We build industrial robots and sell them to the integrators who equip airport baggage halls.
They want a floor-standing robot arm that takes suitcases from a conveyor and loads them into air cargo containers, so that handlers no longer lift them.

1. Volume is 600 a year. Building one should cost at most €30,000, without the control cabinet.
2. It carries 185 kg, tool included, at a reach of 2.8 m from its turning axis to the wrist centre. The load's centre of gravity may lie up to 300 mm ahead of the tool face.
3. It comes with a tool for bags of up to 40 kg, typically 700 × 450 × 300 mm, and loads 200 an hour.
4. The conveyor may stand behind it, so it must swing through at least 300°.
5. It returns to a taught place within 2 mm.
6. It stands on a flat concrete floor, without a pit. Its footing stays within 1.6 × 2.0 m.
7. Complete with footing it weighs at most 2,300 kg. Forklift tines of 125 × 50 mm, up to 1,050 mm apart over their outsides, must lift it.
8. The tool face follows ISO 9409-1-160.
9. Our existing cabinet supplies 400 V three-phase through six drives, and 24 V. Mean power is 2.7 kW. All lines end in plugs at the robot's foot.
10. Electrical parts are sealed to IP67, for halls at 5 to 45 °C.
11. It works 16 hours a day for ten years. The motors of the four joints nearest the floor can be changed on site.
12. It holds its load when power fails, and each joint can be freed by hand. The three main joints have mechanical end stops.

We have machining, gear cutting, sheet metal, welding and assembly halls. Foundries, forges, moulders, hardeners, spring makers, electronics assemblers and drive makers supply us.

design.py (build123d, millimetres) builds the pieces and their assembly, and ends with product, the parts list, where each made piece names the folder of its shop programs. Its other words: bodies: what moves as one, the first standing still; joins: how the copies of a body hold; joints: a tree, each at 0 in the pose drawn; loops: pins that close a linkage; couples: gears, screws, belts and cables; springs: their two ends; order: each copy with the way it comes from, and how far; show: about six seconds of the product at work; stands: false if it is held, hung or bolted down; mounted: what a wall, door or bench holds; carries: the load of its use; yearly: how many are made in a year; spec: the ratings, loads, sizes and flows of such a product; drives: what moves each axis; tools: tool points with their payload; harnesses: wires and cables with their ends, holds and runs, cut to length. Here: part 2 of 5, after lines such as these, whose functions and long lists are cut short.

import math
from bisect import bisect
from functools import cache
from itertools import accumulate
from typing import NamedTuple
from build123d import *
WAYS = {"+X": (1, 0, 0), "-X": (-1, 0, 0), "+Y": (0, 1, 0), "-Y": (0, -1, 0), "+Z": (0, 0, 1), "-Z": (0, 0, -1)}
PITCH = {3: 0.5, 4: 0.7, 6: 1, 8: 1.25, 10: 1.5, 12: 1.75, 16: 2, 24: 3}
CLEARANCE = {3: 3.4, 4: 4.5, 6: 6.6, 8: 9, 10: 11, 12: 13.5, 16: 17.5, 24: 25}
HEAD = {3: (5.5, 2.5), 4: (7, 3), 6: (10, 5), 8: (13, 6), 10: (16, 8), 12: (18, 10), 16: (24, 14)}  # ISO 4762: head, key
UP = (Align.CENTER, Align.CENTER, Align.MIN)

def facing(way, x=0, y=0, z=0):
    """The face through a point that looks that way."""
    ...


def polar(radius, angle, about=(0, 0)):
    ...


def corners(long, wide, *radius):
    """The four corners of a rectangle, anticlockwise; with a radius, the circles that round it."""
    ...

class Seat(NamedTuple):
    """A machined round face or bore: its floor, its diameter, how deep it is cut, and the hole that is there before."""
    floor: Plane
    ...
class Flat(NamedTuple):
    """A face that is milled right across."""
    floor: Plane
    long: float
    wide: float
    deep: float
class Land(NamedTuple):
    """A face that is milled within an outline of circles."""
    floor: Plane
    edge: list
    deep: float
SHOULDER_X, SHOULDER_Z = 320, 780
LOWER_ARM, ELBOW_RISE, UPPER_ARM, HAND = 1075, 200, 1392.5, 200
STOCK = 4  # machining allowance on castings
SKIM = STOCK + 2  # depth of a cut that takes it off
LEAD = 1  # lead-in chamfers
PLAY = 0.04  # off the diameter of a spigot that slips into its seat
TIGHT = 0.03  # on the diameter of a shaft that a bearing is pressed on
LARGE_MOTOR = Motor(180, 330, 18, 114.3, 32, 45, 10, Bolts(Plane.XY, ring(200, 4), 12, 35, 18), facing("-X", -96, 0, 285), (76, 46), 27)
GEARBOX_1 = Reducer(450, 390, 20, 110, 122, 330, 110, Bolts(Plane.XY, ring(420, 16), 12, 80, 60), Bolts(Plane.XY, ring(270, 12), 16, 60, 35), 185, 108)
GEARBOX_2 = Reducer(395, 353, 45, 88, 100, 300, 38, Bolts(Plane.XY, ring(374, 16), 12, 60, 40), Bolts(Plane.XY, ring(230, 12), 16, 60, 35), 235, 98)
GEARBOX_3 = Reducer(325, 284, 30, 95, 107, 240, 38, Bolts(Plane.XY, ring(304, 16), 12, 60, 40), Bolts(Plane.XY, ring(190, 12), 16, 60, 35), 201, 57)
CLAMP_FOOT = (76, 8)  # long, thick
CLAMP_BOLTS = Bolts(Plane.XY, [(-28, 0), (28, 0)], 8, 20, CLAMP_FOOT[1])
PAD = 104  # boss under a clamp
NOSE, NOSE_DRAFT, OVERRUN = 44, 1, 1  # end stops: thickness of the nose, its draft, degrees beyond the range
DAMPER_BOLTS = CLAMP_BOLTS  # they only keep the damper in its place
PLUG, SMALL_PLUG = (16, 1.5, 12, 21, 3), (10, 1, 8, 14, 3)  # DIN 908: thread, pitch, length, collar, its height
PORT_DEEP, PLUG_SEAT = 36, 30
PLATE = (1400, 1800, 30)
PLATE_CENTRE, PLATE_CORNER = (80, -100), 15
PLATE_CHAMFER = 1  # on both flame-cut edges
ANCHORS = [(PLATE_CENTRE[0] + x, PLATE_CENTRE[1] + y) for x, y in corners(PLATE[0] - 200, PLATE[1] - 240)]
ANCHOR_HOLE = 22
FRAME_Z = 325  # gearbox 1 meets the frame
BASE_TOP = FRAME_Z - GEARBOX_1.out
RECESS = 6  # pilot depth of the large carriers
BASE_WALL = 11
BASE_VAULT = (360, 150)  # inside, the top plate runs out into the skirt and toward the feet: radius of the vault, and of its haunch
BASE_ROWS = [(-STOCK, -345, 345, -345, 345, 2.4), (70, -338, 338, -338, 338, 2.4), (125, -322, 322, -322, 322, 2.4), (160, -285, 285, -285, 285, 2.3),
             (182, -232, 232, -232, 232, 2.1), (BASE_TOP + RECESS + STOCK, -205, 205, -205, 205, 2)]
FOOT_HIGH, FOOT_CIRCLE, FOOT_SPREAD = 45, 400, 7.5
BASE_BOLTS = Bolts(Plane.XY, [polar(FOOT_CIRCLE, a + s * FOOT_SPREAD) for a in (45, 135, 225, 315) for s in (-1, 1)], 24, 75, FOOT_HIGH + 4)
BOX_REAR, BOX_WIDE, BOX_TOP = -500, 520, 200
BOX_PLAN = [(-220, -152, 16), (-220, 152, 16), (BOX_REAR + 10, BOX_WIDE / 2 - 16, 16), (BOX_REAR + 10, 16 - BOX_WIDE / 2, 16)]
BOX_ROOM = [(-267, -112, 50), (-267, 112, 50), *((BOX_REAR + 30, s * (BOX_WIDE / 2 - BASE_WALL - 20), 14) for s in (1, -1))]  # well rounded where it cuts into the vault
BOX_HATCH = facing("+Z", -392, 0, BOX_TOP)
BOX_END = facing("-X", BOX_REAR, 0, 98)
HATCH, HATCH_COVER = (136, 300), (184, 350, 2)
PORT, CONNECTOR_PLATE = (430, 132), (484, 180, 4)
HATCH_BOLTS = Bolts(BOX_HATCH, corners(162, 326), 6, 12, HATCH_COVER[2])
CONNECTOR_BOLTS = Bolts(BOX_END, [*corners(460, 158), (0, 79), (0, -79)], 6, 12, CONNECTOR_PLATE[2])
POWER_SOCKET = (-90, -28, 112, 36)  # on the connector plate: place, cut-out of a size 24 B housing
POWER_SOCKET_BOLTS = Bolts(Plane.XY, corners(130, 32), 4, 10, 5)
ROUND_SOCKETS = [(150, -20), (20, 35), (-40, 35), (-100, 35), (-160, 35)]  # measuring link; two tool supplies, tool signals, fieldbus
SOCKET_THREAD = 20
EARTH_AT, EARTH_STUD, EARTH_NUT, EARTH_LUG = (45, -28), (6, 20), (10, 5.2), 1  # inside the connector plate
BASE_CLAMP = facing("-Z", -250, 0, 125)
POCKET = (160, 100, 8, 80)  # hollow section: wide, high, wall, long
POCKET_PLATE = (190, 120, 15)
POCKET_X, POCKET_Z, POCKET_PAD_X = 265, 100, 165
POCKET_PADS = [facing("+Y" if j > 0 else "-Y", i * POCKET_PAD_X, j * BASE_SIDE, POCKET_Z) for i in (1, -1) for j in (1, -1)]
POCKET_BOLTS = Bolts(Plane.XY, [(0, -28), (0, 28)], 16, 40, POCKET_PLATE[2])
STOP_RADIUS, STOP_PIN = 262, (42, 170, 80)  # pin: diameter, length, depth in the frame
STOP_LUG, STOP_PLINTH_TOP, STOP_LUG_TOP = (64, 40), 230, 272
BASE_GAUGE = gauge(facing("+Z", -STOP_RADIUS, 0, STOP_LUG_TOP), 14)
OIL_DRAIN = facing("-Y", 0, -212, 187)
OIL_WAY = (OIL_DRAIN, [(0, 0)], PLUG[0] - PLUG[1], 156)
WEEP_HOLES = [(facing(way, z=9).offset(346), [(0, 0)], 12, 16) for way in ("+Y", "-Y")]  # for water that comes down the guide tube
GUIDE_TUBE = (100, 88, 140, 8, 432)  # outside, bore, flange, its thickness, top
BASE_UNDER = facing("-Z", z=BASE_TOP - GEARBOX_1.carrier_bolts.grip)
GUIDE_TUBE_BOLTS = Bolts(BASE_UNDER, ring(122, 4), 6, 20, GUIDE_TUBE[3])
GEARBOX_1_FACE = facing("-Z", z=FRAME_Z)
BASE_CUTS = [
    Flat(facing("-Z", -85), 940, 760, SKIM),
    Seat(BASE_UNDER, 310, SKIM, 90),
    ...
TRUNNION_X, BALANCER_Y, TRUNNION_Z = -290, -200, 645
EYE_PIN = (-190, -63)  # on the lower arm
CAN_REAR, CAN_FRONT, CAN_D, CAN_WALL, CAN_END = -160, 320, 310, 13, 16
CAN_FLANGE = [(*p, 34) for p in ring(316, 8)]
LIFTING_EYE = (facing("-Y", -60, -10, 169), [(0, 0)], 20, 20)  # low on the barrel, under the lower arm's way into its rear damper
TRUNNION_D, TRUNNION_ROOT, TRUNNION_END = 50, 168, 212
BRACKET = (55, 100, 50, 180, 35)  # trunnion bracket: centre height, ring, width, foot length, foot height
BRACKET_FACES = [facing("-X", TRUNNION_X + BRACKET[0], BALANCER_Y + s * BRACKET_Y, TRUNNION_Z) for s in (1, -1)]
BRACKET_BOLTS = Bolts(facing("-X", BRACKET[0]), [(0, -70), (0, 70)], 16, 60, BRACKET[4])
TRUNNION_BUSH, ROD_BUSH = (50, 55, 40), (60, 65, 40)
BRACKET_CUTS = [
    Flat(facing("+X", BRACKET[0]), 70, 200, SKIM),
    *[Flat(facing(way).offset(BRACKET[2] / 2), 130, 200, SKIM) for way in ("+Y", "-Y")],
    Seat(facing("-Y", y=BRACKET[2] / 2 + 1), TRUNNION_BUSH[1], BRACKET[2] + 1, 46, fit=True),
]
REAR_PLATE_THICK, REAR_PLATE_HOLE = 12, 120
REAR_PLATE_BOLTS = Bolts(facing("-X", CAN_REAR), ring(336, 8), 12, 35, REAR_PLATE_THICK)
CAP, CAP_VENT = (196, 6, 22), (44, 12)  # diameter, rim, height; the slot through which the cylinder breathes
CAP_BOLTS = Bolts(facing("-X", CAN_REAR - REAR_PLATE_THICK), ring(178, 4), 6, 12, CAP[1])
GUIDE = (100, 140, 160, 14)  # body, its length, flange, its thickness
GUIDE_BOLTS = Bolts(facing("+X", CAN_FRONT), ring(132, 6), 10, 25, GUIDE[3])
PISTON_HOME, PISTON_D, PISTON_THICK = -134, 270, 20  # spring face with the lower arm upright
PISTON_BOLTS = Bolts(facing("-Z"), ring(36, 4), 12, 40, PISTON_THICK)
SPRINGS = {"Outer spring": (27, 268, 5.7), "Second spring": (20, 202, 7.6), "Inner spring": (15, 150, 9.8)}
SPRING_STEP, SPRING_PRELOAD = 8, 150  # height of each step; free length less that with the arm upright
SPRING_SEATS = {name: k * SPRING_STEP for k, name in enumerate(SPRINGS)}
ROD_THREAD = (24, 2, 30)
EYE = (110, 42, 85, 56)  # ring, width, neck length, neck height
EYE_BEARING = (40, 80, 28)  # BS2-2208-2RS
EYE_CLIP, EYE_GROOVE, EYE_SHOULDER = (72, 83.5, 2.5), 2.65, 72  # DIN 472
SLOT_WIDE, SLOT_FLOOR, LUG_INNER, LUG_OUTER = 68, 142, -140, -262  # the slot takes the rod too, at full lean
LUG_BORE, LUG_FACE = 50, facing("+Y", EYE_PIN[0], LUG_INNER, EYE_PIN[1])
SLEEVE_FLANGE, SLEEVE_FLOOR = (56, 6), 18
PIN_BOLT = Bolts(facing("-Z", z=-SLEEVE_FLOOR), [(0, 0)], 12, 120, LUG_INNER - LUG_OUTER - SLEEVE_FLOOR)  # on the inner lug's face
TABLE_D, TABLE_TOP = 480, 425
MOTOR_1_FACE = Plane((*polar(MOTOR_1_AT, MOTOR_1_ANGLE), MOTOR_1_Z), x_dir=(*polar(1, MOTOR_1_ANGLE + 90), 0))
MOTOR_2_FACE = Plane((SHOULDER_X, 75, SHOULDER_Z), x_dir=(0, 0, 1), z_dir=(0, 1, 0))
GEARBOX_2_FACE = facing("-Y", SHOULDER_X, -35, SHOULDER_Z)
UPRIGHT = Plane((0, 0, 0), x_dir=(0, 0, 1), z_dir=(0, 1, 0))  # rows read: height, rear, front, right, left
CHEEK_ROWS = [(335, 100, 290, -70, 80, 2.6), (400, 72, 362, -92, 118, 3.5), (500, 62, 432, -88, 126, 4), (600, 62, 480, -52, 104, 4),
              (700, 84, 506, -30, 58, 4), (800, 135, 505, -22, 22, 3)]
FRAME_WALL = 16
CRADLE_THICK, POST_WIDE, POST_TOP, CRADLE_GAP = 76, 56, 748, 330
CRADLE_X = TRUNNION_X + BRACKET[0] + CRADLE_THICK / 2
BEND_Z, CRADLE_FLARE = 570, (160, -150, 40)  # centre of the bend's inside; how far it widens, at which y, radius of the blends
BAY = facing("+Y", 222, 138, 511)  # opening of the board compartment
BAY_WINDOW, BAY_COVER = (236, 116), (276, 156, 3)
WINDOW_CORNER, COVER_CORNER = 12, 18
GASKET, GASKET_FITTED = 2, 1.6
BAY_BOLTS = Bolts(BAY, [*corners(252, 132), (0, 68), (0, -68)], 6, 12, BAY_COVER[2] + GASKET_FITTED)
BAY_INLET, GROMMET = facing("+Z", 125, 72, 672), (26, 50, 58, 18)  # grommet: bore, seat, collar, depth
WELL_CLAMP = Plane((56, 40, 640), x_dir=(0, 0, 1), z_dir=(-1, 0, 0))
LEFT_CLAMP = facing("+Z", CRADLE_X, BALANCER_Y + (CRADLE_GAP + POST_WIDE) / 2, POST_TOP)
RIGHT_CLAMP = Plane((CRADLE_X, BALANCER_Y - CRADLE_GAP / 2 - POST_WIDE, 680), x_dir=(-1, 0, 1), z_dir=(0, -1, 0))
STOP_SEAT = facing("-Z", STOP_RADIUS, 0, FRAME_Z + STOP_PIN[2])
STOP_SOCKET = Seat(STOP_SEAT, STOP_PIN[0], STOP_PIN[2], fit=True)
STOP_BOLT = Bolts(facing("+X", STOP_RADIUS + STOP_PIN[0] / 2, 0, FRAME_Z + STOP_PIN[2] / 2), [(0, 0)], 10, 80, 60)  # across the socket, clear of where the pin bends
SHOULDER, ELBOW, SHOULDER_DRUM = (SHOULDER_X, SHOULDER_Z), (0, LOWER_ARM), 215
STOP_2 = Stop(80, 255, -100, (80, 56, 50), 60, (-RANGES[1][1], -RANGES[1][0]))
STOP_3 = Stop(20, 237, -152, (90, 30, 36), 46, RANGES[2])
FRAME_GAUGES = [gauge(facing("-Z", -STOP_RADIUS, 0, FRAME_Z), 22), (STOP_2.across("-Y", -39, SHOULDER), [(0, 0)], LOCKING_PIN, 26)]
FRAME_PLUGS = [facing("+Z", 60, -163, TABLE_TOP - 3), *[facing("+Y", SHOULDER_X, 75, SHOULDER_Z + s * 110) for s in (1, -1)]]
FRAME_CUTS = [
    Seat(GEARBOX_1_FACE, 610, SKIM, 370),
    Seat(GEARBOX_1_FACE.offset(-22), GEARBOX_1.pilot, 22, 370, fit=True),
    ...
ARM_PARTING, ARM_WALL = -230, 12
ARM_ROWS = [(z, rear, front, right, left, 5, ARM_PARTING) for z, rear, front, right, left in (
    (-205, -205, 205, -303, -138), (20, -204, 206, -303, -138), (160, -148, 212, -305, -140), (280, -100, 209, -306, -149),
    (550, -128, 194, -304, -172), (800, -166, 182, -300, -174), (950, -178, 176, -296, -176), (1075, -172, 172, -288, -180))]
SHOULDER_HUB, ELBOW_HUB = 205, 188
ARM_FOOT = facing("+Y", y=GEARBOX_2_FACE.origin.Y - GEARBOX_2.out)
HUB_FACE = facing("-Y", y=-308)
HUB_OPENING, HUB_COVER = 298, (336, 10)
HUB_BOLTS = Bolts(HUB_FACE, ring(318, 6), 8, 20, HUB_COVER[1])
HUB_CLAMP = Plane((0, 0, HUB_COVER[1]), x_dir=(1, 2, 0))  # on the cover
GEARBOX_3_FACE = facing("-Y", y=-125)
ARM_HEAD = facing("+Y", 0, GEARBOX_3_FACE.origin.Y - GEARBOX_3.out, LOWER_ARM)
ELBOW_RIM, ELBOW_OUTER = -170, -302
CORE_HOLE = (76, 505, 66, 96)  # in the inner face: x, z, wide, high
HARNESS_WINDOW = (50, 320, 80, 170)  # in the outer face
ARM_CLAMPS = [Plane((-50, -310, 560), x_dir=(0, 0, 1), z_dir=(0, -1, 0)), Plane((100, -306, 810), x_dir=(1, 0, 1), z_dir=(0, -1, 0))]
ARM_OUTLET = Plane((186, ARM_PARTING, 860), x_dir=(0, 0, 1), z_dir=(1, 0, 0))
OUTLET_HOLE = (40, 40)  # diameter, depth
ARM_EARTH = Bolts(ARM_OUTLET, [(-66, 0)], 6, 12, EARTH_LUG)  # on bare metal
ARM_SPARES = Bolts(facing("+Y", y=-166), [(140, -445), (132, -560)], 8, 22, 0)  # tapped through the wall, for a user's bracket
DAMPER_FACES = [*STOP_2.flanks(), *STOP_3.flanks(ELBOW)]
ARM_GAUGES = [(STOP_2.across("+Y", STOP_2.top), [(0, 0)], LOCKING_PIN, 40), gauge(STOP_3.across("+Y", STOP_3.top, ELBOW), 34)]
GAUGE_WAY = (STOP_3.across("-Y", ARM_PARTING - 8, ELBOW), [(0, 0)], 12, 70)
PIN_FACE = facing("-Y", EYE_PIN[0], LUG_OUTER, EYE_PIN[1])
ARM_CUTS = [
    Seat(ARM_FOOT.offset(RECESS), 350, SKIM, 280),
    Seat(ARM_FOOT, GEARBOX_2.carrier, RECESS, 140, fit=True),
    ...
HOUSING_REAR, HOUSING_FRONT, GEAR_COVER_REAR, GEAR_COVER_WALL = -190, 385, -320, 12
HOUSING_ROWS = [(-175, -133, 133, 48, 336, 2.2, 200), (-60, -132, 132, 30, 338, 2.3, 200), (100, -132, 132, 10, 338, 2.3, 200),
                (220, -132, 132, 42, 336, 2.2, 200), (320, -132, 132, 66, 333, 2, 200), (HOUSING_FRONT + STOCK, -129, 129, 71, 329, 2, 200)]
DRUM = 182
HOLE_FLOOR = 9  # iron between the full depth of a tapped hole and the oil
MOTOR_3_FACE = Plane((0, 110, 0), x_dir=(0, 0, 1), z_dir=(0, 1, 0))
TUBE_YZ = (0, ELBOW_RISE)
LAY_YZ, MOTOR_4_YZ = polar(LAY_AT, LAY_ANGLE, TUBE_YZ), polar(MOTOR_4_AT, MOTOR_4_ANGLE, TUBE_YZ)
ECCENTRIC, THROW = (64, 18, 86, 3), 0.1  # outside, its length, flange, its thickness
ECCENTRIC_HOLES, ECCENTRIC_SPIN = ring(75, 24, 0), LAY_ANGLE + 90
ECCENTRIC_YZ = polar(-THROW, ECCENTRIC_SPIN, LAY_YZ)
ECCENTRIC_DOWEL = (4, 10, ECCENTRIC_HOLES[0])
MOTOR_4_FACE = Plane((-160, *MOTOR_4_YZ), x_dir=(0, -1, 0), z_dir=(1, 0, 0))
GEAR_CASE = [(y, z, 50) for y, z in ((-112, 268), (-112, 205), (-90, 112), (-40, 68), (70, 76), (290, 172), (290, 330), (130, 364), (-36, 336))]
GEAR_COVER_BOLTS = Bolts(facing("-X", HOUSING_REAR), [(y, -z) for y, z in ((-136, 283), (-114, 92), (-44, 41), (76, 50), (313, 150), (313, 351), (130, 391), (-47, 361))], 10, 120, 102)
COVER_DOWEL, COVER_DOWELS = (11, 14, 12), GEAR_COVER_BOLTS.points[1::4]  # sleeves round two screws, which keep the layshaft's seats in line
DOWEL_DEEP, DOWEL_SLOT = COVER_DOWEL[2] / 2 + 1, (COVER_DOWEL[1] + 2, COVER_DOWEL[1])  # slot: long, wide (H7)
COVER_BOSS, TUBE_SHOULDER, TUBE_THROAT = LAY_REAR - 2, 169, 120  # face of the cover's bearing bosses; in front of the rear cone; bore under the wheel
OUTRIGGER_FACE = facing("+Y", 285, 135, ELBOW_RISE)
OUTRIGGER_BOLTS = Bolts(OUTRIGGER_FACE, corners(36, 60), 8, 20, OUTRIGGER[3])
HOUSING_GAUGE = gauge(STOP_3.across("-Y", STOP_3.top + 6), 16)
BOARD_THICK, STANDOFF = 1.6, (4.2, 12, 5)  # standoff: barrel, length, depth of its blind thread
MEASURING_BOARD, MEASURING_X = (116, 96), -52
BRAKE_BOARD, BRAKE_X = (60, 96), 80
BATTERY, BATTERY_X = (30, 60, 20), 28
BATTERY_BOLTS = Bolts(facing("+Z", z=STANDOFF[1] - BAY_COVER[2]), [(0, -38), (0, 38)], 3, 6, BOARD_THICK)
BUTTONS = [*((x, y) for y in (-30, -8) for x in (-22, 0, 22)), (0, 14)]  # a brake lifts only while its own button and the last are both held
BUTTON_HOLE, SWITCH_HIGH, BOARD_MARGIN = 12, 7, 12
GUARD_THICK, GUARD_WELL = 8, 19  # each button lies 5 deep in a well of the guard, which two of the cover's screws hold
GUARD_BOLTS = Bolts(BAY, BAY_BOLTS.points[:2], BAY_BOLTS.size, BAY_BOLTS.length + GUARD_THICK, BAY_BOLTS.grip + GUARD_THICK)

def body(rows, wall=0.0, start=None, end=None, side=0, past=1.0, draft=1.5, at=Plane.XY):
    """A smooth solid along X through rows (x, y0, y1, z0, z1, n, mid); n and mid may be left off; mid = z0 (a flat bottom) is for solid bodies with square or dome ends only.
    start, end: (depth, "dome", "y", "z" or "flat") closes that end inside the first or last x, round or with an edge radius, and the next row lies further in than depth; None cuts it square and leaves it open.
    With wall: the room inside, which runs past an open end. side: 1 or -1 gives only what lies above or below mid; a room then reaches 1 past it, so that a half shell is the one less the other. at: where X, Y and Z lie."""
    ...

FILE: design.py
# ================================================================ features; each works on the part that is being built
def outline(circles, inset=0):
    """The band round circles (x, y, r) that are listed anticlockwise."""
    circles = [(Vector(x, y), r - inset) for x, y, r in circles]
    leaves = [math.degrees(math.atan2((b - a).Y, (b - a).X) - math.acos((p - q) / (b - a).length)) for (a, p), (b, q) in zip(circles, circles[1:] + circles[:1])]
    edges = []
    for k, (centre, r) in enumerate(circles):
        sweep, (after, s) = (leaves[k] - leaves[k - 1]) % 360, circles[(k + 1) % len(circles)]
        arc = [centre + Vector(polar(r, leaves[k - 1] + sweep * f)) for f in (0, 0.5, 1)]
        edges += [Edge.make_three_point_arc(*arc), Edge.make_line(arc[-1], after + Vector(polar(s, leaves[k])))]
    return Wire(edges)


def slab(face, circles, levels, mode=Mode.ADD):
    """A pad with that outline, through levels (height, inset) that give its draft."""
    if all(inset == levels[0][1] for _, inset in levels):
        add(Solid.extrude(face.offset(levels[0][0]) * Face(outline(circles, levels[0][1])), face.z_dir * (levels[-1][0] - levels[0][0])), mode=mode)
    else:
        add(Solid.make_loft([face.offset(z) * outline(circles, inset) for z, inset in levels], ruled=True), mode=mode)


def cushion(face, circles, high, draft, radius, inset=0, mode=Mode.ADD):
    """A drafted pad whose top edge is rounded."""
    with BuildPart() as pad:
        extrude(Face(outline(circles, inset)), high, dir=(0, 0, 1), taper=draft)
        fillet(pad.edges().group_by(Axis.Z)[-1], radius)
    add(face * pad.part, mode=mode)


def broken(points):
    """An outline in which each point that has a third number is chamfered by it."""
    out = []
    for before, point, after in zip(points[-1:] + points, points, points[1:] + points[:1]):
        at = Vector(point[:2])
        out += [tuple(at + (Vector(p[:2]) - at).normalized() * point[2])[:2] for p in (before, after)] if len(point) > 2 else [point]
    return out


def spun(points, rounds=False):
    """The solid of revolution about Z of points (r, z); a third number is a chamfer, or with rounds a radius."""
    half = Face(Wire.make_polygon([(p[0], 0, p[1]) for p in (points if rounds else broken(points))]))
    for r, z, radius in [p for p in points if rounds and len(p) > 2]:
        half = half.fillet_2d(radius, [half.vertices().sort_by_distance((r, 0, z))[0]])
    return Solid.revolve(half, 360, Axis.Z)


def turn(points, face=Plane.XY, mode=Mode.ADD, rounds=False):
    add(face * spun(points, rounds), mode=mode)


def boss(face, d, start, end, draft=0, mode=Mode.ADD):
    """A round boss on the face's axis, d across at its end and wider toward its start by the draft."""
    turn([(0, start), (d / 2 + abs(end - start) * math.tan(math.radians(draft)), start), (d / 2, end), (0, end)], face, mode)


def bore(face, d, start, end, draft=0):
    boss(face, d, start, end, draft, Mode.SUBTRACT)


def holes(face, points, profile):
    hole = spun(profile)
    return [face * Pos(x, y) * hole for x, y in points]


def remove(*tools):
    add([tool for group in tools for tool in group], mode=Mode.SUBTRACT)


def drill(face, points, d, deep, point=140):
    """Holes that end in the drill's point."""
    remove(holes(face, points, [(0, 0), (d / 2, 0), (d / 2, -deep), (0, -deep - d / 2 / math.tan(math.radians(point / 2)))]))


def tap(*sets):
    cores = [(b.size - PITCH[b.size]) / 2 for b in sets]
    remove(*(holes(b.face, b.points, [(0, 0), (b.size / 2, 0), (b.size / 2, -b.thread), (r, -b.thread), (r, -b.drilled), (0, -b.drilled - 0.36 * r)]) for b, r in zip(sets, cores)))


def clear(b, sunk=0):
    """Clearance holes through the grip, counterbored over the heads if they are sunk."""
    r, head = CLEARANCE[b.size] / 2, HEAD[b.size][0] / 2 + 1 if sunk else 0
    top = [(r, b.grip), (head, b.grip), (head, b.grip + sunk), (0, b.grip + sunk)] if sunk else [(r, b.grip), (0, b.grip)]
    remove(holes(b.face, b.points, [(0, 0), (r, 0), *top]))


def swept(cut):
    if isinstance(cut, Land):
        return cut.floor * Solid.extrude(Face(outline(cut.edge, -1)), (0, 0, cut.deep))
    if isinstance(cut, Flat):
        return cut.floor * Pos(-cut.long / 2, -cut.wide / 2) * Solid.make_box(cut.long, cut.wide, cut.deep)
    r, pin = cut.d / 2, cut.boss / 2
    mouth = [(r, cut.deep - LEAD), (r + LEAD, cut.deep)] if cut.fit and not pin else [(r, cut.deep)]
    return cut.floor * spun([(pin, 0), (r, 0), *mouth, (pin, cut.deep)])


def machine(cuts):
    remove(map(swept, cuts))


def oil_ports(faces, deep, plug=PLUG):
    remove(port.offset(-deep) * Solid.make_cylinder(plug[0] / 2, deep) for port in faces)


def nose(stop, about, inner, foot):
    """From radius inner outward, and from y = foot to its top."""
    outer, lean = stop.radius + stop.damper[0] / 2 + 6, math.tan(math.radians(NOSE_DRAFT))
    slab(stop.plan(about), [(x + (inner + outer) / 2, y, r) for x, y, r in corners(outer - inner, NOSE, 6)], [(-y, (y - stop.y) * lean) for y in (stop.top, foot)])


def ears(stop, about, drum, root):
    """Each stands on a bracket from the drum, which lies between the two y of root."""
    face, outer = NOSE / 2 + stop.damper[2], stop.radius + stop.damper[0] / 2 - 2
    block = [(x + stop.radius, y + face + stop.ear / 2, r) for x, y, r in corners(stop.damper[0] + 8, stop.ear, 4)]
    bracket = [(outer, face - 8, 8), (outer, face + stop.ear - 6, 8), (drum - 50, face + stop.ear - 6, 8), (drum - 20, -20, 8)]
    for side, end in zip((-1, 1), stop.sweep):
        for circles, ends in ((bracket, root), (block, (root[1] + 2, stop.y - stop.damper[1] / 2))):
            slab(stop.plan(about, end + side * OVERRUN), [(x, side * y, r) for x, y, r in circles[::side]], [(-y, 0) for y in ends])


def teeth(gear, z):
    """Involute teeth, 20 degrees, from z upward, with a tooth on X."""
    pitch, angle = gear.module * gear.teeth / 2, math.radians(20)
    base, root = pitch * math.cos(angle), gear.tip - 2.25 * gear.module
    thick = gear.module * (math.pi / 2 + 2 * gear.shift * math.tan(angle)) - gear.thinned

    def half(r):
        lean = math.acos(min(base / r, 1))
        return math.degrees(thick / 2 / pitch + math.tan(angle) - angle - math.tan(lean) + lean)

    low = max(base, root)
    edges = []
    for k in range(gear.teeth):
        at, step = 360 * k / gear.teeth, 360 / gear.teeth
        rise, fall = ([polar(r, at + s * half(r)) for r in (low + (gear.tip - low) * f for f in (0, 0.12, 0.35, 0.65, 1))] for s in (-1, 1))
        corner, left, right = 0.28 * gear.module, at + half(low), at + step - half(low)
        ease = math.degrees(corner / root)
        gap = [polar(root + corner, left), polar(root, left + ease), polar(root, right - ease), polar(root + corner, right)]
        gap = gap if root + 2 * corner < base else [polar(root, left), polar(root, right)] * (root < base)
        chain = [fall[0], *gap, polar(low, at + step - half(low))]
        edges += [*(Edge.make_spline([*map(Vector, flank)]) for flank in (rise, fall)), Edge.make_line(rise[-1], fall[-1]), *map(Edge.make_line, chain, chain[1:])]
    extrude(Pos(0, 0, z) * Face(Wire(edges)), gear.wide, dir=(0, 0, 1))


def keyway(d, wide, deep, start, end, count=1):
    """Keyways in a bore, the first on X."""
    with Locations((0, 0, start)), PolarLocations(0, count):
        Box(d / 2 + deep, wide, end - start, align=(Align.MIN, Align.CENTER, Align.MIN), mode=Mode.SUBTRACT)


def key_bed(d, key, z, side=1):
    """The floor of a keyseat on X in a shaft: the key stands half out of it."""
    return Plane((side * (d - key[1]) / 2, 0, z), x_dir=(0, 0, 1), z_dir=(side, 0, 0))


def oblong(face, long, wide, start, end, mode=Mode.ADD):
    slab(face, [(s * (long - wide) / 2, 0, wide / 2) for s in (1, -1)], [(start, 0), (end, 0)], mode)


def ring_profile(bore_d, d, long):
    return [(bore_d / 2, 0), (d / 2, 0), (d / 2, long), (bore_d / 2, long)]


def sleeve(*size):
    with BuildPart() as part:
        turn(ring_profile(*size))
    return part.part


def plate(size, radius):
    slab(Plane.XY, corners(*size[:2], radius), [(0, 0), (size[2], 0)])


# ================================================================ floor plate and base
def make_floor_plate():
    with BuildPart() as part:
        slab(facing("+Z", *PLATE_CENTRE), corners(*PLATE[:2], PLATE_CORNER), [(-PLATE[2], 0), (0, 0)])
        chamfer(part.faces().filter_by(Axis.Z).edges(), PLATE_CHAMFER)
        drill(Plane.XY, ANCHORS, ANCHOR_HOLE, PLATE[2])
        drill(Plane.XY, BASE_BOLTS.points, BASE_BOLTS.size, PLATE[2])
    return part.part


@cache
def base_skin():
    with BuildPart() as part:
        add(body(BASE_ROWS, draft=0, at=UPRIGHT))
        cushion(facing("+Z", z=-STOCK), BOX_PLAN, BOX_TOP + STOCK - 2, 1, 8)
        slab(BOX_HATCH, corners(HATCH_COVER[0] + 4, HATCH_COVER[1] + 4, 12), [(-8, 0), (STOCK, 0.5)])
        for angle in (45, 135, 225, 315):
            foot = [(*polar(r, angle + a), radius) for r, a, radius in ((FOOT_CIRCLE, -FOOT_SPREAD, 42), (FOOT_CIRCLE, FOOT_SPREAD, 42), (300, 17, 30), (300, -17, 30))]
            cushion(facing("+Z", z=-STOCK), foot, FOOT_HIGH + 2 * STOCK, 3, 8)
        for pad in POCKET_PADS:
            cushion(facing("+Z", pad.origin.X, pad.offset(-58).origin.Y, -STOCK), corners(80, 130, 14), POCKET_Z + 62, 1, 8)
            cushion(facing("+Z", math.copysign(POCKET_PAD_X + 50, pad.origin.X), pad.offset(-30).origin.Y, -STOCK), corners(50, 50, 8), FOOT_HIGH + STOCK - 1, 3, 4)  # blend to the foot
        cushion(facing("+Z", -STOP_RADIUS + 3, 0, 190), corners(STOP_LUG[0] + 10, 100, 14), STOP_PLINTH_TOP - 190, 2, 3)
        cushion(facing("+Z", -STOP_RADIUS, 0, 220), corners(*STOP_LUG, 8), STOP_LUG_TOP - 220, 1.5, 5)
        bore(Plane.XY, GEARBOX_1.carrier - 2 * STOCK, BASE_TOP + 20, BASE_TOP + STOCK, 2)
    return part.part


@cache
def base_core():
    """The room under the skirt and in the connector box, with its prints"""
    (vault, haunch), ceiling = BASE_VAULT, BASE_UNDER.origin.Z - STOCK
    with BuildPart() as part:
        add(body(BASE_ROWS[:-1], BASE_WALL, past=36, draft=0, at=UPRIGHT))
        turn([(0, -100), (vault, -100), (vault, ceiling, haunch), (0, ceiling)], mode=Mode.INTERSECT, rounds=True)
        slab(Plane.XY, BOX_ROOM, [(-40, 0), (BOX_TOP - 15, 4)])
        slab(BASE_CLAMP, corners(CLAMP_FOOT[0] + 6, 46, 8), [(-90, -2), (0, 0)], Mode.SUBTRACT)
        boss(Plane.XY, 90, 100, BASE_TOP + 50, 1)
        slab(BOX_HATCH, corners(*HATCH, 20), [(-30, 0), (40, 2)])
        slab(BOX_END, corners(*PORT, 15), [(-40, 0), (30, 0)])
    return part.part


BASE_THREADS = [GUIDE_TUBE_BOLTS, HATCH_BOLTS, CONNECTOR_BOLTS, CLAMP_BOLTS.on(BASE_CLAMP), *map(POCKET_BOLTS.on, POCKET_PADS)]


def make_base():
    with BuildPart() as part:
        add(base_skin())
        add(base_core(), mode=Mode.SUBTRACT)
        machine(BASE_CUTS)
        clear(BASE_BOLTS)
        clear(carrier_bolts(GEARBOX_1, GEARBOX_1_FACE))
        tap(*BASE_THREADS)
        for hole in (BASE_GAUGE, OIL_WAY, *WEEP_HOLES):
            drill(*hole)
        oil_ports([OIL_DRAIN], PLUG[2] + 4)
    return part.part


def make_fork_pocket():
    wide, high, wall, long = POCKET
    with BuildPart() as part:
        with BuildSketch():
            RectangleRounded(wide, high, 2 * wall)
            RectangleRounded(wide - 2 * wall, high - 2 * wall, wall, mode=Mode.SUBTRACT)
        extrude(amount=long / 2, both=True)
    return part.part


def make_pocket_plate():
    with BuildPart() as part:
        slab(facing("+Z", POCKET_PLATE[0] / 2 - 35), corners(*POCKET_PLATE[:2], 10), [(0, 0), (POCKET_PLATE[2], 0)])
        clear(POCKET_BOLTS)
    return part.part


def make_base_cover():
    with BuildPart() as part:
        plate(HATCH_COVER, 10)
        clear(HATCH_BOLTS.on(Plane.XY))
    return part.part


def make_connector_plate():
    top = facing("+Z", z=CONNECTOR_PLATE[2])
    socket = facing("+Z", *POWER_SOCKET[:2], CONNECTOR_PLATE[2])
    with BuildPart() as part:
        plate(CONNECTOR_PLATE, 8)
        clear(CONNECTOR_BOLTS.on(Plane.XY))
        slab(socket, corners(*POWER_SOCKET[2:], 3), [(-CONNECTOR_PLATE[2], 0), (0, 0)], Mode.SUBTRACT)
        tap(POWER_SOCKET_BOLTS.on(socket))
        drill(top, ROUND_SOCKETS, SOCKET_THREAD + 0.5, CONNECTOR_PLATE[2])
        drill(top, [EARTH_AT], EARTH_STUD[0], CONNECTOR_PLATE[2])
    return part.part


def guide_tube_profile():
    d, inside, flange, thick, top = GUIDE_TUBE
    long, r = top - BASE_UNDER.origin.Z, (d - PLAY) / 2
    return [(inside / 2, -thick, 2), (flange / 2, -thick, LEAD), (flange / 2, 0), (r, 0), (r, long, 2), (inside / 2, long, 2)]


def make_guide_tube():
    with BuildPart() as part:
        turn(guide_tube_profile())
        clear(GUIDE_TUBE_BOLTS.on(facing("-Z")))
    return part.part


# ================================================================ frame
@cache
def frame_casting():
    shoulder = facing("+Y", SHOULDER_X, 0, SHOULDER_Z)
    seat, motor = GEARBOX_2_FACE.origin.Y - STOCK, MOTOR_2_FACE.origin.Y + STOCK
    left, right = BALANCER_Y + CRADLE_GAP / 2, BALANCER_Y - CRADLE_GAP / 2
    rear, front = (CRADLE_X + s * (CRADLE_THICK / 2 - 1) for s in (-1, 1))
    flare, widest, blend = CRADLE_FLARE
    with BuildPart() as cradle:
        with BuildSketch(facing("+X", CRADLE_X)) as yoke:
            with BuildLine():
                Polyline((left, BEND_Z), (left, POST_TOP), (left + POST_WIDE, POST_TOP), (left + POST_WIDE, 345), (right - POST_WIDE, 345),
                         (right - POST_WIDE, POST_TOP), (right, POST_TOP), (right, BEND_Z))
                ThreePointArc((right, BEND_Z), (BALANCER_Y, BEND_Z - CRADLE_GAP / 2), (left, BEND_Z))
            make_face()
            fillet(yoke.vertices().sort_by_distance((right - POST_WIDE, 345))[0], 215)
        extrude(amount=CRADLE_THICK + flare, both=True)
        with BuildSketch() as plan:
            near, far = left + 2 * POST_WIDE, right - 2 * POST_WIDE
            Polygon((rear, near), (rear, far), (front, far), (front, right - 40), (front + flare, widest), (front, left - 25), (front, near), align=None)
            fillet(plan.vertices().filter_by_position(Axis.Y, right - POST_WIDE, left), blend)
        extrude(amount=POST_TOP, mode=Mode.INTERSECT)
        band = cradle.faces().filter_by(lambda face: abs(face.normal_at().X) < 1e-6)
        fillet(band.edges().filter_by(Axis.X, reverse=True), 4)
    with BuildPart() as bay:
        add(body(CHEEK_ROWS, FRAME_WALL, draft=0, at=UPRIGHT))
        boss(Plane.XY, 2000, 380, 700, mode=Mode.INTERSECT)
        bore(Plane.XY, 426, 300, TABLE_TOP + 3)
        turn([(0, -150), (220, -150), (220, -20), (200, -2), (192, 24), (150, 90), (0, 90)], shoulder, Mode.SUBTRACT)
        bore(WELL_CLAMP, 80, 0, -24)
        bore(BAY_INLET, 80, -GROMMET[3], 40)
        bore(STOP_SEAT, 80, 40, -12, 5)
    with BuildPart() as part:
        turn([(0, FRAME_Z - STOCK), (TABLE_D / 2, FRAME_Z - STOCK), (TABLE_D / 2, 362, 20), (218, 380, 20), (212, TABLE_TOP, 22), (0, TABLE_TOP)], rounds=True)
        add(body(CHEEK_ROWS, draft=0, at=UPRIGHT))
        bore(shoulder, GEARBOX_2.d + 15, -150, seat, 10)
        turn([(0, seat), (SHOULDER_DRUM, seat, 6), (SHOULDER_DRUM, 22, 45), (150, 62, 15), (136, motor), (0, motor)], shoulder, rounds=True)
        add(cradle.part)
        slab(facing("-Y", y=left + POST_WIDE / 2), [(-100, 415, 20), (CRADLE_X + 20, 660, 20), (CRADLE_X + 20, 415, 20)], [(-12, 0), (12, 0)])
        for pad in BRACKET_FACES:
            slab(pad, corners(BRACKET[2], BRACKET[3] + 6, 8), [(-12, 0), (STOCK, 0)])
        slab(MOTOR_1_FACE, corners(LARGE_MOTOR.side + 8, LARGE_MOTOR.side + 8, 34), [(-70, 26), (-32, 0), (STOCK, 0)])
        slab(BAY, corners(BAY_COVER[0] + 4, BAY_COVER[1] + 4, 20), [(-95, 8), (-10, 0), (STOCK, 0)])
        slab(WELL_CLAMP, corners(CLAMP_FOOT[0] + 8, 50, 8), [(-50, 0), (0, 0)])
        boss(BAY_INLET, 70, -85, 0)
        boss(Plane.XY, 146, TABLE_TOP - 5, GUIDE_TUBE[4], 5)
        boss(STOP_SEAT, 84, -10, STOP_PIN[2] + STOCK, 2)
        boss(STOP_BOLT.face, 26, 10, STOP_BOLT.grip, 3)
        ears(STOP_2, SHOULDER, SHOULDER_DRUM, (14, seat + 1))
        slab(FRAME_GAUGES[0][0], [(0, 0, 14), (40, 0, 26)], [(2 - FRAME_GAUGES[0][3], 0), (STOCK, 0)])
        slab(STOP_2.plan(SHOULDER), [(STOP_2.radius, 0, 24), (200, 0, 24)], [(2 - seat - FRAME_GAUGES[1][3], 0), (-seat, 0)])
        # oil rooms of gearboxes 1 and 2, and the board compartment
        turn([(0, 300), (191, 300), (191, 398, 12), (53, 398), (53, 460), (0, 460)], mode=Mode.SUBTRACT, rounds=True)
        bore(MOTOR_1_FACE, 106, -55, 10)
        bore(STOP_SEAT, STOP_SOCKET.d - 2 * STOCK, STOCK, STOP_SOCKET.deep + 10)
        turn([(0, -60), (172, -60), (172, 8), (152, 8), (125, 45), (53, 45), (53, 90), (0, 90)], shoulder, Mode.SUBTRACT)
        add(bay.part, mode=Mode.SUBTRACT)
        slab(BAY, corners(*BAY_WINDOW, WINDOW_CORNER), [(-100, 0), (10, 0)], Mode.SUBTRACT)
        bore(BAY_INLET, GROMMET[1], -130, 0)
        bore(BAY_INLET, GROMMET[2] + 4, 0, 90)
    return part.part


FRAME_THREADS = [GEARBOX_1.case_bolts.on(GEARBOX_1_FACE), GEARBOX_2.case_bolts.on(GEARBOX_2_FACE), BAY_BOLTS,
                 *map(LARGE_MOTOR.bolts.on, (MOTOR_1_FACE, MOTOR_2_FACE)), *map(BRACKET_BOLTS.on, BRACKET_FACES), *map(CLAMP_BOLTS.on, (WELL_CLAMP, LEFT_CLAMP, RIGHT_CLAMP))]
STOP_BOLT_HOLE = (STOP_BOLT.face.offset(STOP_BOLT.grip), STOP_BOLT.points, CLEARANCE[STOP_BOLT.size], STOP_BOLT.grip + 2)


def make_frame():
    with BuildPart() as part:
        add(frame_casting())
        machine(FRAME_CUTS)
        tap(*FRAME_THREADS)
        oil_ports(FRAME_PLUGS, PORT_DEEP)
        for hole in (STOP_BOLT_HOLE, *FRAME_GAUGES):
            drill(*hole)
    return part.part


STOP_PIN_THREAD = STOP_BOLT.on(facing("+X", STOP_PIN[0] / 2, 0, STOP_PIN[2] / 2))


def stop_pin_profile():
    r, long = (STOP_PIN[0] - PLAY) / 2, STOP_PIN[1]
    return [(0, 0), (r, 0, LEAD), (r, long, 2), (0, long)]


def make_stop_pin():
    with BuildPart() as part:
        turn(stop_pin_profile())
        tap(STOP_PIN_THREAD)
    return part.part


def board_holes(size):
    return corners(size[0] - BOARD_MARGIN, size[1] - BOARD_MARGIN)


STANDOFFS = [(at + x, y) for at, size in ((MEASURING_X, MEASURING_BOARD), (BRAKE_X, BRAKE_BOARD)) for x, y in board_holes(size)]
STANDOFFS += [(BATTERY_X, y) for _, y in BATTERY_BOLTS.points]
BATTERY_FACE = facing("-Z", BATTERY_X)


def make_frame_cover():
    top = facing("+Z", z=BAY_COVER[2])
    with BuildPart() as part:
        plate(BAY_COVER, COVER_CORNER)
        clear(BAY_BOLTS.on(Plane.XY))
        drill(top, STANDOFFS, STANDOFF[0], BAY_COVER[2])
        drill(top, [(BRAKE_X + x, y) for x, y in BUTTONS], BUTTON_HOLE, BAY_COVER[2])
    return part.part


def make_button_guard():
    with BuildPart() as part:
        slab(Plane.XY, [*((*xy, 10) for xy in GUARD_BOLTS.points), (BRAKE_X - 22, 18, 14), (BRAKE_X - 22, -30, 14)], [(0, 0), (GUARD_THICK, 0)])
        clear(GUARD_BOLTS.on(Plane.XY))
        drill(facing("+Z", z=GUARD_THICK), [(BRAKE_X + x, y) for x, y in BUTTONS], GUARD_WELL, GUARD_THICK)
    return part.part


def make_frame_gasket():
    with BuildPart() as part:
        plate((*BAY_COVER[:2], GASKET), COVER_CORNER)
        slab(Plane.XY, corners(*BAY_WINDOW, WINDOW_CORNER), [(0, 0), (GASKET, 0)], Mode.SUBTRACT)
        clear(BAY_BOLTS.on(Plane.XY))
    return part.part


def board(size):
    with BuildPart() as part:
        Box(*size, BOARD_THICK, align=UP)
        drill(facing("+Z", z=BOARD_THICK), board_holes(size), 3.2, BOARD_THICK)
    return part.part


def make_measuring_board():
    return board(MEASURING_BOARD)


def make_brake_board():
    return board(BRAKE_BOARD)


# ================================================================ lower arm
def eye_slot(grow=0, mode=Mode.ADD):
    """The room in which the balancer's eye and rod swing."""
    angle = math.degrees(math.atan2(EYE_PIN[1], EYE_PIN[0]))
    section = Face(Wire.make_polygon([(r, 0, s * (SLOT_WIDE / 2 + grow)) for r, s in ((SLOT_FLOOR - grow, -1), (290, -1), (290, 1), (SLOT_FLOOR - grow, 1))]))
    half = 60 + grow / 3
    add(facing("-Y", y=BALANCER_Y) * Rot(0, 0, angle - half) * Solid.revolve(section, 2 * half, Axis.Z), mode=mode)


@cache
def lower_arm_skin():
    parting, elbow = facing("-Y", y=ARM_PARTING), facing("+Y", z=LOWER_ARM)
    floor = ARM_HEAD.origin.Y
    back = floor - GEARBOX_3.carrier_bolts.grip - STOCK
    with BuildPart() as part:
        add(body(ARM_ROWS, start=(SHOULDER_HUB, "z"), at=UPRIGHT))
        turn([(0, ELBOW_OUTER), (ELBOW_HUB - 3, ELBOW_OUTER, 32), (ELBOW_HUB, ARM_PARTING + 0.5), (ELBOW_HUB - 2, ELBOW_RIM, 8), (0, ELBOW_RIM)], elbow, rounds=True)
        boss(ARM_FOOT, 336, -45, RECESS + STOCK, 12)
        boss(HUB_FACE, HUB_COVER[0] + 4, -40, STOCK, 12)
        lugs = [(*EYE_PIN, 52), (0.55 * EYE_PIN[0], 0.55 * EYE_PIN[1], 88)]
        slab(parting, lugs, [(ARM_PARTING - LUG_INNER - STOCK, 3), (-0.5, 0), (ARM_PARTING - LUG_OUTER + STOCK, 2)])
        for pad in ARM_CLAMPS:
            boss(pad, PAD, -30, STOCK, 10)
        nose(STOP_2, (0, 0), 209, -156)
        nose(STOP_3, ELBOW, 176, ELBOW_RIM - 10)
        slab(STOP_3.plan(ELBOW), [(STOP_3.radius + 28, 0, 36), (140, 0, 70)], [(2 - ELBOW_RIM, 1.5), (-ARM_PARTING - 0.5, 0), (8 - ARM_PARTING, 0.5)])
        slab(facing("-Y", ARM_OUTLET.origin.X - 25, ARM_PARTING, ARM_OUTLET.origin.Z - 20), corners(50, 130, 8), [(-30, 1), (-0.5, 0), (30, 1)])
        bore(ARM_FOOT, GEARBOX_2.carrier - 2 * STOCK, 20, STOCK, 2)
        turn([(0, floor + STOCK), (115, floor + STOCK), (116, floor + RECESS + STOCK), (166, floor + RECESS + STOCK, 6), (170, -150), (0, -150)], elbow, Mode.SUBTRACT, True)
        turn([(0, back), (122, back, 5), (134, ELBOW_OUTER - 10), (0, ELBOW_OUTER - 10)], elbow, Mode.SUBTRACT, True)
    return part.part


NOSE_RIB = facing("-Y", 45, -182, STOP_2.radius)  # top of a rib from wall to wall under the nose


@cache
def lower_arm_core():
    """The arm's hollow, with its four prints"""
    with BuildPart() as part:
        add(body(ARM_ROWS, ARM_WALL, start=(SHOULDER_HUB, "z"), at=UPRIGHT))
        bore(facing("+Y", z=LOWER_ARM), 2 * ELBOW_HUB - 10, -320, -150)
        bore(ARM_FOOT, 280, 10, -GEARBOX_2.carrier_bolts.grip - STOCK, 20)
        bore(HUB_FACE, 350, 10, -24)
        eye_slot(ARM_WALL, Mode.SUBTRACT)
        bore(PIN_FACE, 100, -140, 50)
        slab(NOSE_RIB, corners(400, 80, 10), [(-52, 0), (0, 8)], Mode.SUBTRACT)
        for pad in ARM_CLAMPS:
            bore(pad, 76, 0, -26, 10)
        remove(holes(ARM_OUTLET, ARM_EARTH.points, [(0, 0), (14, 0), (10, -ARM_EARTH.drilled - 6), (0, -ARM_EARTH.drilled - 6)]))
        boss(HUB_FACE, HUB_OPENING - 4, -40, 40, 2)
        boss(ARM_FOOT, 144, -60, 40, 2)
        for way, (x, z, wide, high) in (("+Y", CORE_HOLE), ("-Y", HARNESS_WINDOW)):
            slab(facing(way, x, ARM_PARTING, z), [(0, s * (high - wide) / 2, wide / 2) for s in (1, -1)], [(20, -1), (120, 2)])
    return part.part


ARM_THREADS = [HUB_BOLTS, ARM_EARTH, ARM_SPARES, *map(CLAMP_BOLTS.on, (*ARM_CLAMPS, ARM_OUTLET)), *map(DAMPER_BOLTS.on, DAMPER_FACES)]


def carrier_bolts(gearbox, face):
    return gearbox.carrier_bolts.on(face.offset(gearbox.out))


SHOULDER_BOLTS = GEARBOX_2.carrier_bolts.on(facing("-Y", *ARM_FOOT.origin))
ELBOW_BOLTS = GEARBOX_3.carrier_bolts.on(facing("-Y", *ARM_HEAD.origin))


def make_lower_arm():
    with BuildPart() as part:
        add(lower_arm_skin())
        add(lower_arm_core(), mode=Mode.SUBTRACT)
        eye_slot(mode=Mode.SUBTRACT)
        machine(ARM_CUTS)
        clear(SHOULDER_BOLTS)
        clear(ELBOW_BOLTS)
        drill(ARM_OUTLET, [(0, 0)], *OUTLET_HOLE)
        tap(*ARM_THREADS)
        for hole in (GAUGE_WAY, *ARM_GAUGES):
            drill(*hole)
    return part.part


HUB_CLAMP_BOLTS = CLAMP_BOLTS.on(HUB_CLAMP)


def make_hub_cover():
    with BuildPart() as part:
        Cylinder(HUB_COVER[0] / 2, HUB_COVER[1], align=UP)
        clear(HUB_BOLTS.on(Plane.XY))
        tap(HUB_CLAMP_BOLTS)
    return part.part


# ================================================================ balancer
EYE_HOME = math.hypot(SHOULDER_X - TRUNNION_X, SHOULDER_Z - TRUNNION_Z) - math.hypot(*EYE_PIN)
ROD_LONG = round(EYE_HOME - EYE[2] - PISTON_HOME)
GUIDE_SEAT = CAN_END + len(SPRINGS) * SPRING_STEP + 2
CAN_CUTS = [
    Seat(REAR_PLATE_BOLTS.face, 400, SKIM, 270),
    Seat(GUIDE_BOLTS.face, 200, SKIM, 88),
    Seat(GUIDE_BOLTS.face.offset(-GUIDE_SEAT), GUIDE[0], GUIDE_SEAT, 88, fit=True),
    *[cut for way in ("+Y", "-Y") for cut in (Seat(facing(way).offset(TRUNNION_END), 70, SKIM),
                                              Seat(facing(way).offset(TRUNNION_ROOT), 104, TRUNNION_END - TRUNNION_ROOT, fit=True, boss=TRUNNION_D - PLAY))],
]


def spring_steps(play):
    """The steps that centre the springs, from outside inward: radius, height, chamfer."""
    return [point for (wire, outside, _), seat in zip(SPRINGS.values(), SPRING_SEATS.values())
            for point in ((outside / 2 - wire - play, seat), (outside / 2 - wire - play, seat + SPRING_STEP, 2))]

@cache
def balancer_casting():
    r, inside, front = CAN_D / 2, CAN_D / 2 - CAN_WALL, CAN_FRONT + STOCK
    with BuildPart() as part:
        turn([(0, CAN_REAR), (r, CAN_REAR), (r, CAN_FRONT - 2, 20), (92, CAN_FRONT - 2), (86, front), (0, front)], facing("+X"), rounds=True)
        cushion(facing("+X", CAN_REAR - STOCK), CAN_FLANGE, 44, 3, 12)
        for way in ("+Y", "-Y"):
            turn([(0, 125), (62, 125), (46, TRUNNION_ROOT + STOCK), (29, TRUNNION_ROOT + STOCK), (29, TRUNNION_END + STOCK), (0, TRUNNION_END + STOCK)], facing(way))
        slab(LIFTING_EYE[0], [(0, 0, 22), (0, -45, 40)], [(-LIFTING_EYE[3], 0), (0, 0)])
        end = CAN_FRONT - CAN_END
        steps = [(r, end - high, *edge) for r, high, *edge in spring_steps(2)]
        turn([(0, CAN_REAR - 10), (inside, CAN_REAR - 10), (inside, end, 2.5), *steps, (46, steps[-1][1]), (46, front), (0, front)], facing("+X"), Mode.SUBTRACT, True)
    return part.part


def make_balancer_housing():
    with BuildPart() as part:
        add(balancer_casting())
        machine(CAN_CUTS)
        tap(REAR_PLATE_BOLTS, GUIDE_BOLTS)
        drill(*LIFTING_EYE)
    return part.part


def make_rear_plate():
    with BuildPart() as part:
        slab(Plane.XY, CAN_FLANGE, [(0, 0), (REAR_PLATE_THICK, 0)])
        bore(Plane.XY, REAR_PLATE_HOLE, 0, REAR_PLATE_THICK)
        clear(REAR_PLATE_BOLTS.on(Plane.XY))
        drill(facing("+Z", z=REAR_PLATE_THICK), CAP_BOLTS.points, CAP_BOLTS.size, REAR_PLATE_THICK)
    return part.part


def balancer_cap_profile():
    d, rim, high = CAP
    return [(0, high - 4), (52, high - 4), (74, 0), (d / 2, 0), (d / 2, rim, LEAD), (78, rim), (54, high), (0, high)]


def make_balancer_cap():
    with BuildPart() as part:
        turn(balancer_cap_profile())
        oblong(Plane.XY, *CAP_VENT, 0, CAP[2], Mode.SUBTRACT)
        clear(CAP_BOLTS.on(Plane.XY))
    return part.part


def rod_guide_profile():
    d, long, flange, thick = GUIDE
    r, inside = (d - PLAY) / 2, ROD_BUSH[1] / 2
    return [(inside, -long, LEAD), (42, -long, 3), (42, -44), (r, -34), (r, 0), (flange / 2, 0), (flange / 2, thick, 2), (inside, thick, LEAD)]


def make_rod_guide():
    with BuildPart() as part:
        turn(rod_guide_profile())
        clear(GUIDE_BOLTS.on(Plane.XY))
    return part.part


def piston_profile():
    socket, steps = ROD_BUSH[0] / 2, spring_steps(1.5)
    return [(0, -PISTON_THICK), (PISTON_D / 2, -PISTON_THICK, 4), (PISTON_D / 2, 0, LEAD), *steps, (socket, steps[-1][1], LEAD), (socket, 0), (0, 0)]


def make_piston():
    with BuildPart() as part:
        turn(piston_profile())
        clear(PISTON_BOLTS)
    return part.part


def pull_rod_profile():
    r, (d, pitch, long) = (ROD_BUSH[0] - PLAY) / 2, ROD_THREAD
    return [(0, 0), (r, 0, LEAD), (r, ROD_LONG, 2), (d / 2, ROD_LONG), (d / 2, ROD_LONG + long, 1.5), (0, ROD_LONG + long)]


def make_pull_rod():
    with BuildPart() as part:
        turn(pull_rod_profile())
        tap(PISTON_BOLTS)
    return part.part


EYE_NECK = facing("-X", -EYE[2])
EYE_THREAD = (ROD_THREAD[2] + 4, ROD_THREAD[2] + 9, 5)  # tapped, drilled, counterbored over the rod's run-out


def make_rod_eye():
    d, wide, neck, high = EYE
    seat, half = EYE_BEARING[1] / 2, EYE_BEARING[2] / 2
    with BuildPart() as part:
        with BuildSketch() as side:
            Circle(d / 2)
            Rectangle(neck, high, align=(Align.MAX, Align.CENTER))
            fillet(side.vertices().filter_by_position(Axis.X, 1 - neck, -1), 16)
        extrude(amount=wide / 2, both=True)
        turn([(0, -wide / 2), (EYE_SHOULDER / 2, -wide / 2), (EYE_SHOULDER / 2, -half), (seat, -half), (seat, wide / 2 - LEAD), (seat + LEAD, wide / 2), (0, wide / 2)], mode=Mode.SUBTRACT)
        bore(Plane.XY, EYE_CLIP[1], half, half + EYE_GROOVE)
        for across, deep in zip((ROD_THREAD[0], ROD_THREAD[0] - ROD_THREAD[1], ROD_THREAD[0] + 2), EYE_THREAD):
            bore(EYE_NECK, across, -deep, 0)
    return part.part


SLEEVE_LONG = LUG_INNER - BALANCER_Y - EYE_BEARING[2] / 2
PIN_SHOULDER, PIN_LONG = BALANCER_Y - EYE_BEARING[2] / 2 - LUG_OUTER, PIN_BOLT.grip - 2


def eye_pin_profile():
    """From the outer lug's face."""
    body, r, hole = (LUG_BORE - PLAY / 2) / 2, (EYE_BEARING[0] - PLAY / 2) / 2, CLEARANCE[PIN_BOLT.size] / 2
    return [(hole, 0), (body, 0, LEAD), (body, PIN_SHOULDER, 1.5), (r, PIN_SHOULDER), (r, PIN_LONG, 2), (hole, PIN_LONG)]


def make_eye_pin():
    with BuildPart() as part:
        turn(eye_pin_profile())
    return part.part


def eye_sleeve_profile():
    """From the inner lug's face."""
    r, inside, (flange, thick) = (LUG_BORE + TIGHT) / 2, EYE_BEARING[0] / 2, SLEEVE_FLANGE
    return [(0, -SLEEVE_FLOOR), (inside, -SLEEVE_FLOOR), (inside, -SLEEVE_LONG, 0.5), (r, -SLEEVE_LONG, 1.5), (r, 0), (flange / 2, 0), (flange / 2, thick, LEAD), (0, thick)]


def make_eye_sleeve():
    with BuildPart() as part:
        turn(eye_sleeve_profile())
        bore(Plane.XY, PIN_BOLT.size, -SLEEVE_FLOOR, SLEEVE_FLANGE[1])
    return part.part


@cache
def bracket_casting():
    high, d, wide, foot, thick = BRACKET
    shoulder, half = high - thick - 2, wide / 2 + STOCK
    with BuildPart() as part:
        with BuildSketch(Plane.XZ) as side:
            Circle(d / 2)
            Rectangle(high, d, align=(Align.MIN, Align.CENTER))
            with Locations((shoulder, 0)):
                Rectangle(high + STOCK - shoulder, foot, align=(Align.MIN, Align.CENTER))
            fillet(side.vertices().filter_by_position(Axis.X, shoulder - 1, shoulder + 1), 5)
        extrude(amount=half, both=True, taper=1.5)
        turn([(0, -half), (24, -half), (23, 0), (24, half), (0, half)], facing("+Y"), Mode.SUBTRACT)
    return part.part


def make_trunnion_bracket():
    with BuildPart() as part:
        add(bracket_casting())
        machine(BRACKET_CUTS)
        clear(BRACKET_BOLTS, sunk=3)
    return part.part


# ================================================================ arm housing and axis 4
def blind_bosses(b):
    """Bosses inside the wall, which keep tapped holes blind where oil stands behind them"""
    return holes(b.face, b.points, [(0, 0), (b.size + 8, 0), (b.size + 1, -b.drilled - HOLE_FLOOR), (0, -b.drilled - HOLE_FLOOR)])


@cache
def housing_casting():
    tube, elbow = facing("+X", 0, *TUBE_YZ), facing("+Y")
    seat, motor = GEARBOX_3_FACE.origin.Y - STOCK, MOTOR_3_FACE.origin.Y + STOCK
    with BuildPart() as sump:  # oil room of gearbox 3
        turn([(0, -78), (DRUM - 14, -78, 10), (DRUM - 14, 50, 30), (124, 84), (0, 84)], elbow, rounds=True)
        bore(tube, 258, -200, 200)
        remove(blind_bosses(LARGE_MOTOR.bolts.on(MOTOR_3_FACE)))
    with BuildPart() as room:  # round the arm tube
        turn([(0, -200), (104, -200), (104, -142), (119, -125), (119, 295), (108, 312), (108, 400), (0, 400)], tube)
        bore(GEARBOX_3_FACE, 340, -40, 0)
        boss(tube, 184, -180, 200)
        remove(blind_bosses(OUTRIGGER_BOLTS))
    with BuildPart() as part:
        add(body(HOUSING_ROWS, draft=0))
        turn([(0, seat), (DRUM, seat, 6), (DRUM, 68, 50), (132, motor), (0, motor)], elbow, rounds=True)
        cushion(facing("+X", HOUSING_REAR - STOCK), GEAR_CASE, 22 + STOCK, 1, 6)
        slab(MOTOR_4_FACE, corners(LARGE_MOTOR.side - 4, LARGE_MOTOR.side, 22), [(-12, 0), (STOCK, 0)])
        boss(facing("+X", HOUSING_REAR, *LAY_YZ), 80, 10, 28)
        slab(OUTRIGGER_FACE, corners(76, 96, 10), [(-40, -4), (STOCK, 0)])
        ears(STOP_3, (0, 0), DRUM, (-92, seat + 1))
        boss(HOUSING_GAUGE[0], 26, -90, 0, 8)
        add(sump.part, mode=Mode.SUBTRACT)
        turn([(0, -140), (138, -140), (138, -97), (78, -97), (78, -60), (53, -60), (53, 130), (0, 130)], elbow, Mode.SUBTRACT)
        add(room.part, mode=Mode.SUBTRACT)
        bore(MOTOR_4_FACE, 106, -40, 10)
    return part.part


HOUSING_THREADS = [GEARBOX_3.case_bolts.on(GEARBOX_3_FACE), GEAR_COVER_BOLTS, OUTRIGGER_BOLTS, *map(LARGE_MOTOR.bolts.on, (MOTOR_3_FACE, MOTOR_4_FACE))]
DOWEL_SEATS = (GEAR_COVER_BOLTS.face, COVER_DOWELS, COVER_DOWEL[1], DOWEL_DEEP)
# The dowel near the layshaft centres the cover. The far one lies in a slot that points at it, which takes up the scatter of their distance and the growth of the warm aluminium.
FAR_DOWEL, NEAR_DOWEL = map(GEAR_COVER_BOLTS.face.from_local_coords, COVER_DOWELS)
COVER_DOWEL_HOLE = (facing("+X", *NEAR_DOWEL), [(0, 0)], COVER_DOWEL[1], DOWEL_DEEP)
COVER_DOWEL_BED = Plane(FAR_DOWEL, x_dir=NEAR_DOWEL - FAR_DOWEL, z_dir=WAYS["+X"]).offset(-DOWEL_DEEP)
ECCENTRIC_FACES = [Plane((x, *ECCENTRIC_YZ), x_dir=(0, *polar(1, ECCENTRIC_SPIN)), z_dir=WAYS[way]) for x, way in ((HOUSING_REAR, "-X"), (COVER_BOSS, "+X"))]
ECCENTRIC_LOCKS = [(face, [ECCENTRIC_DOWEL[2]], ECCENTRIC_DOWEL[0], ECCENTRIC_DOWEL[1] - ECCENTRIC[3] + 1) for face in ECCENTRIC_FACES]
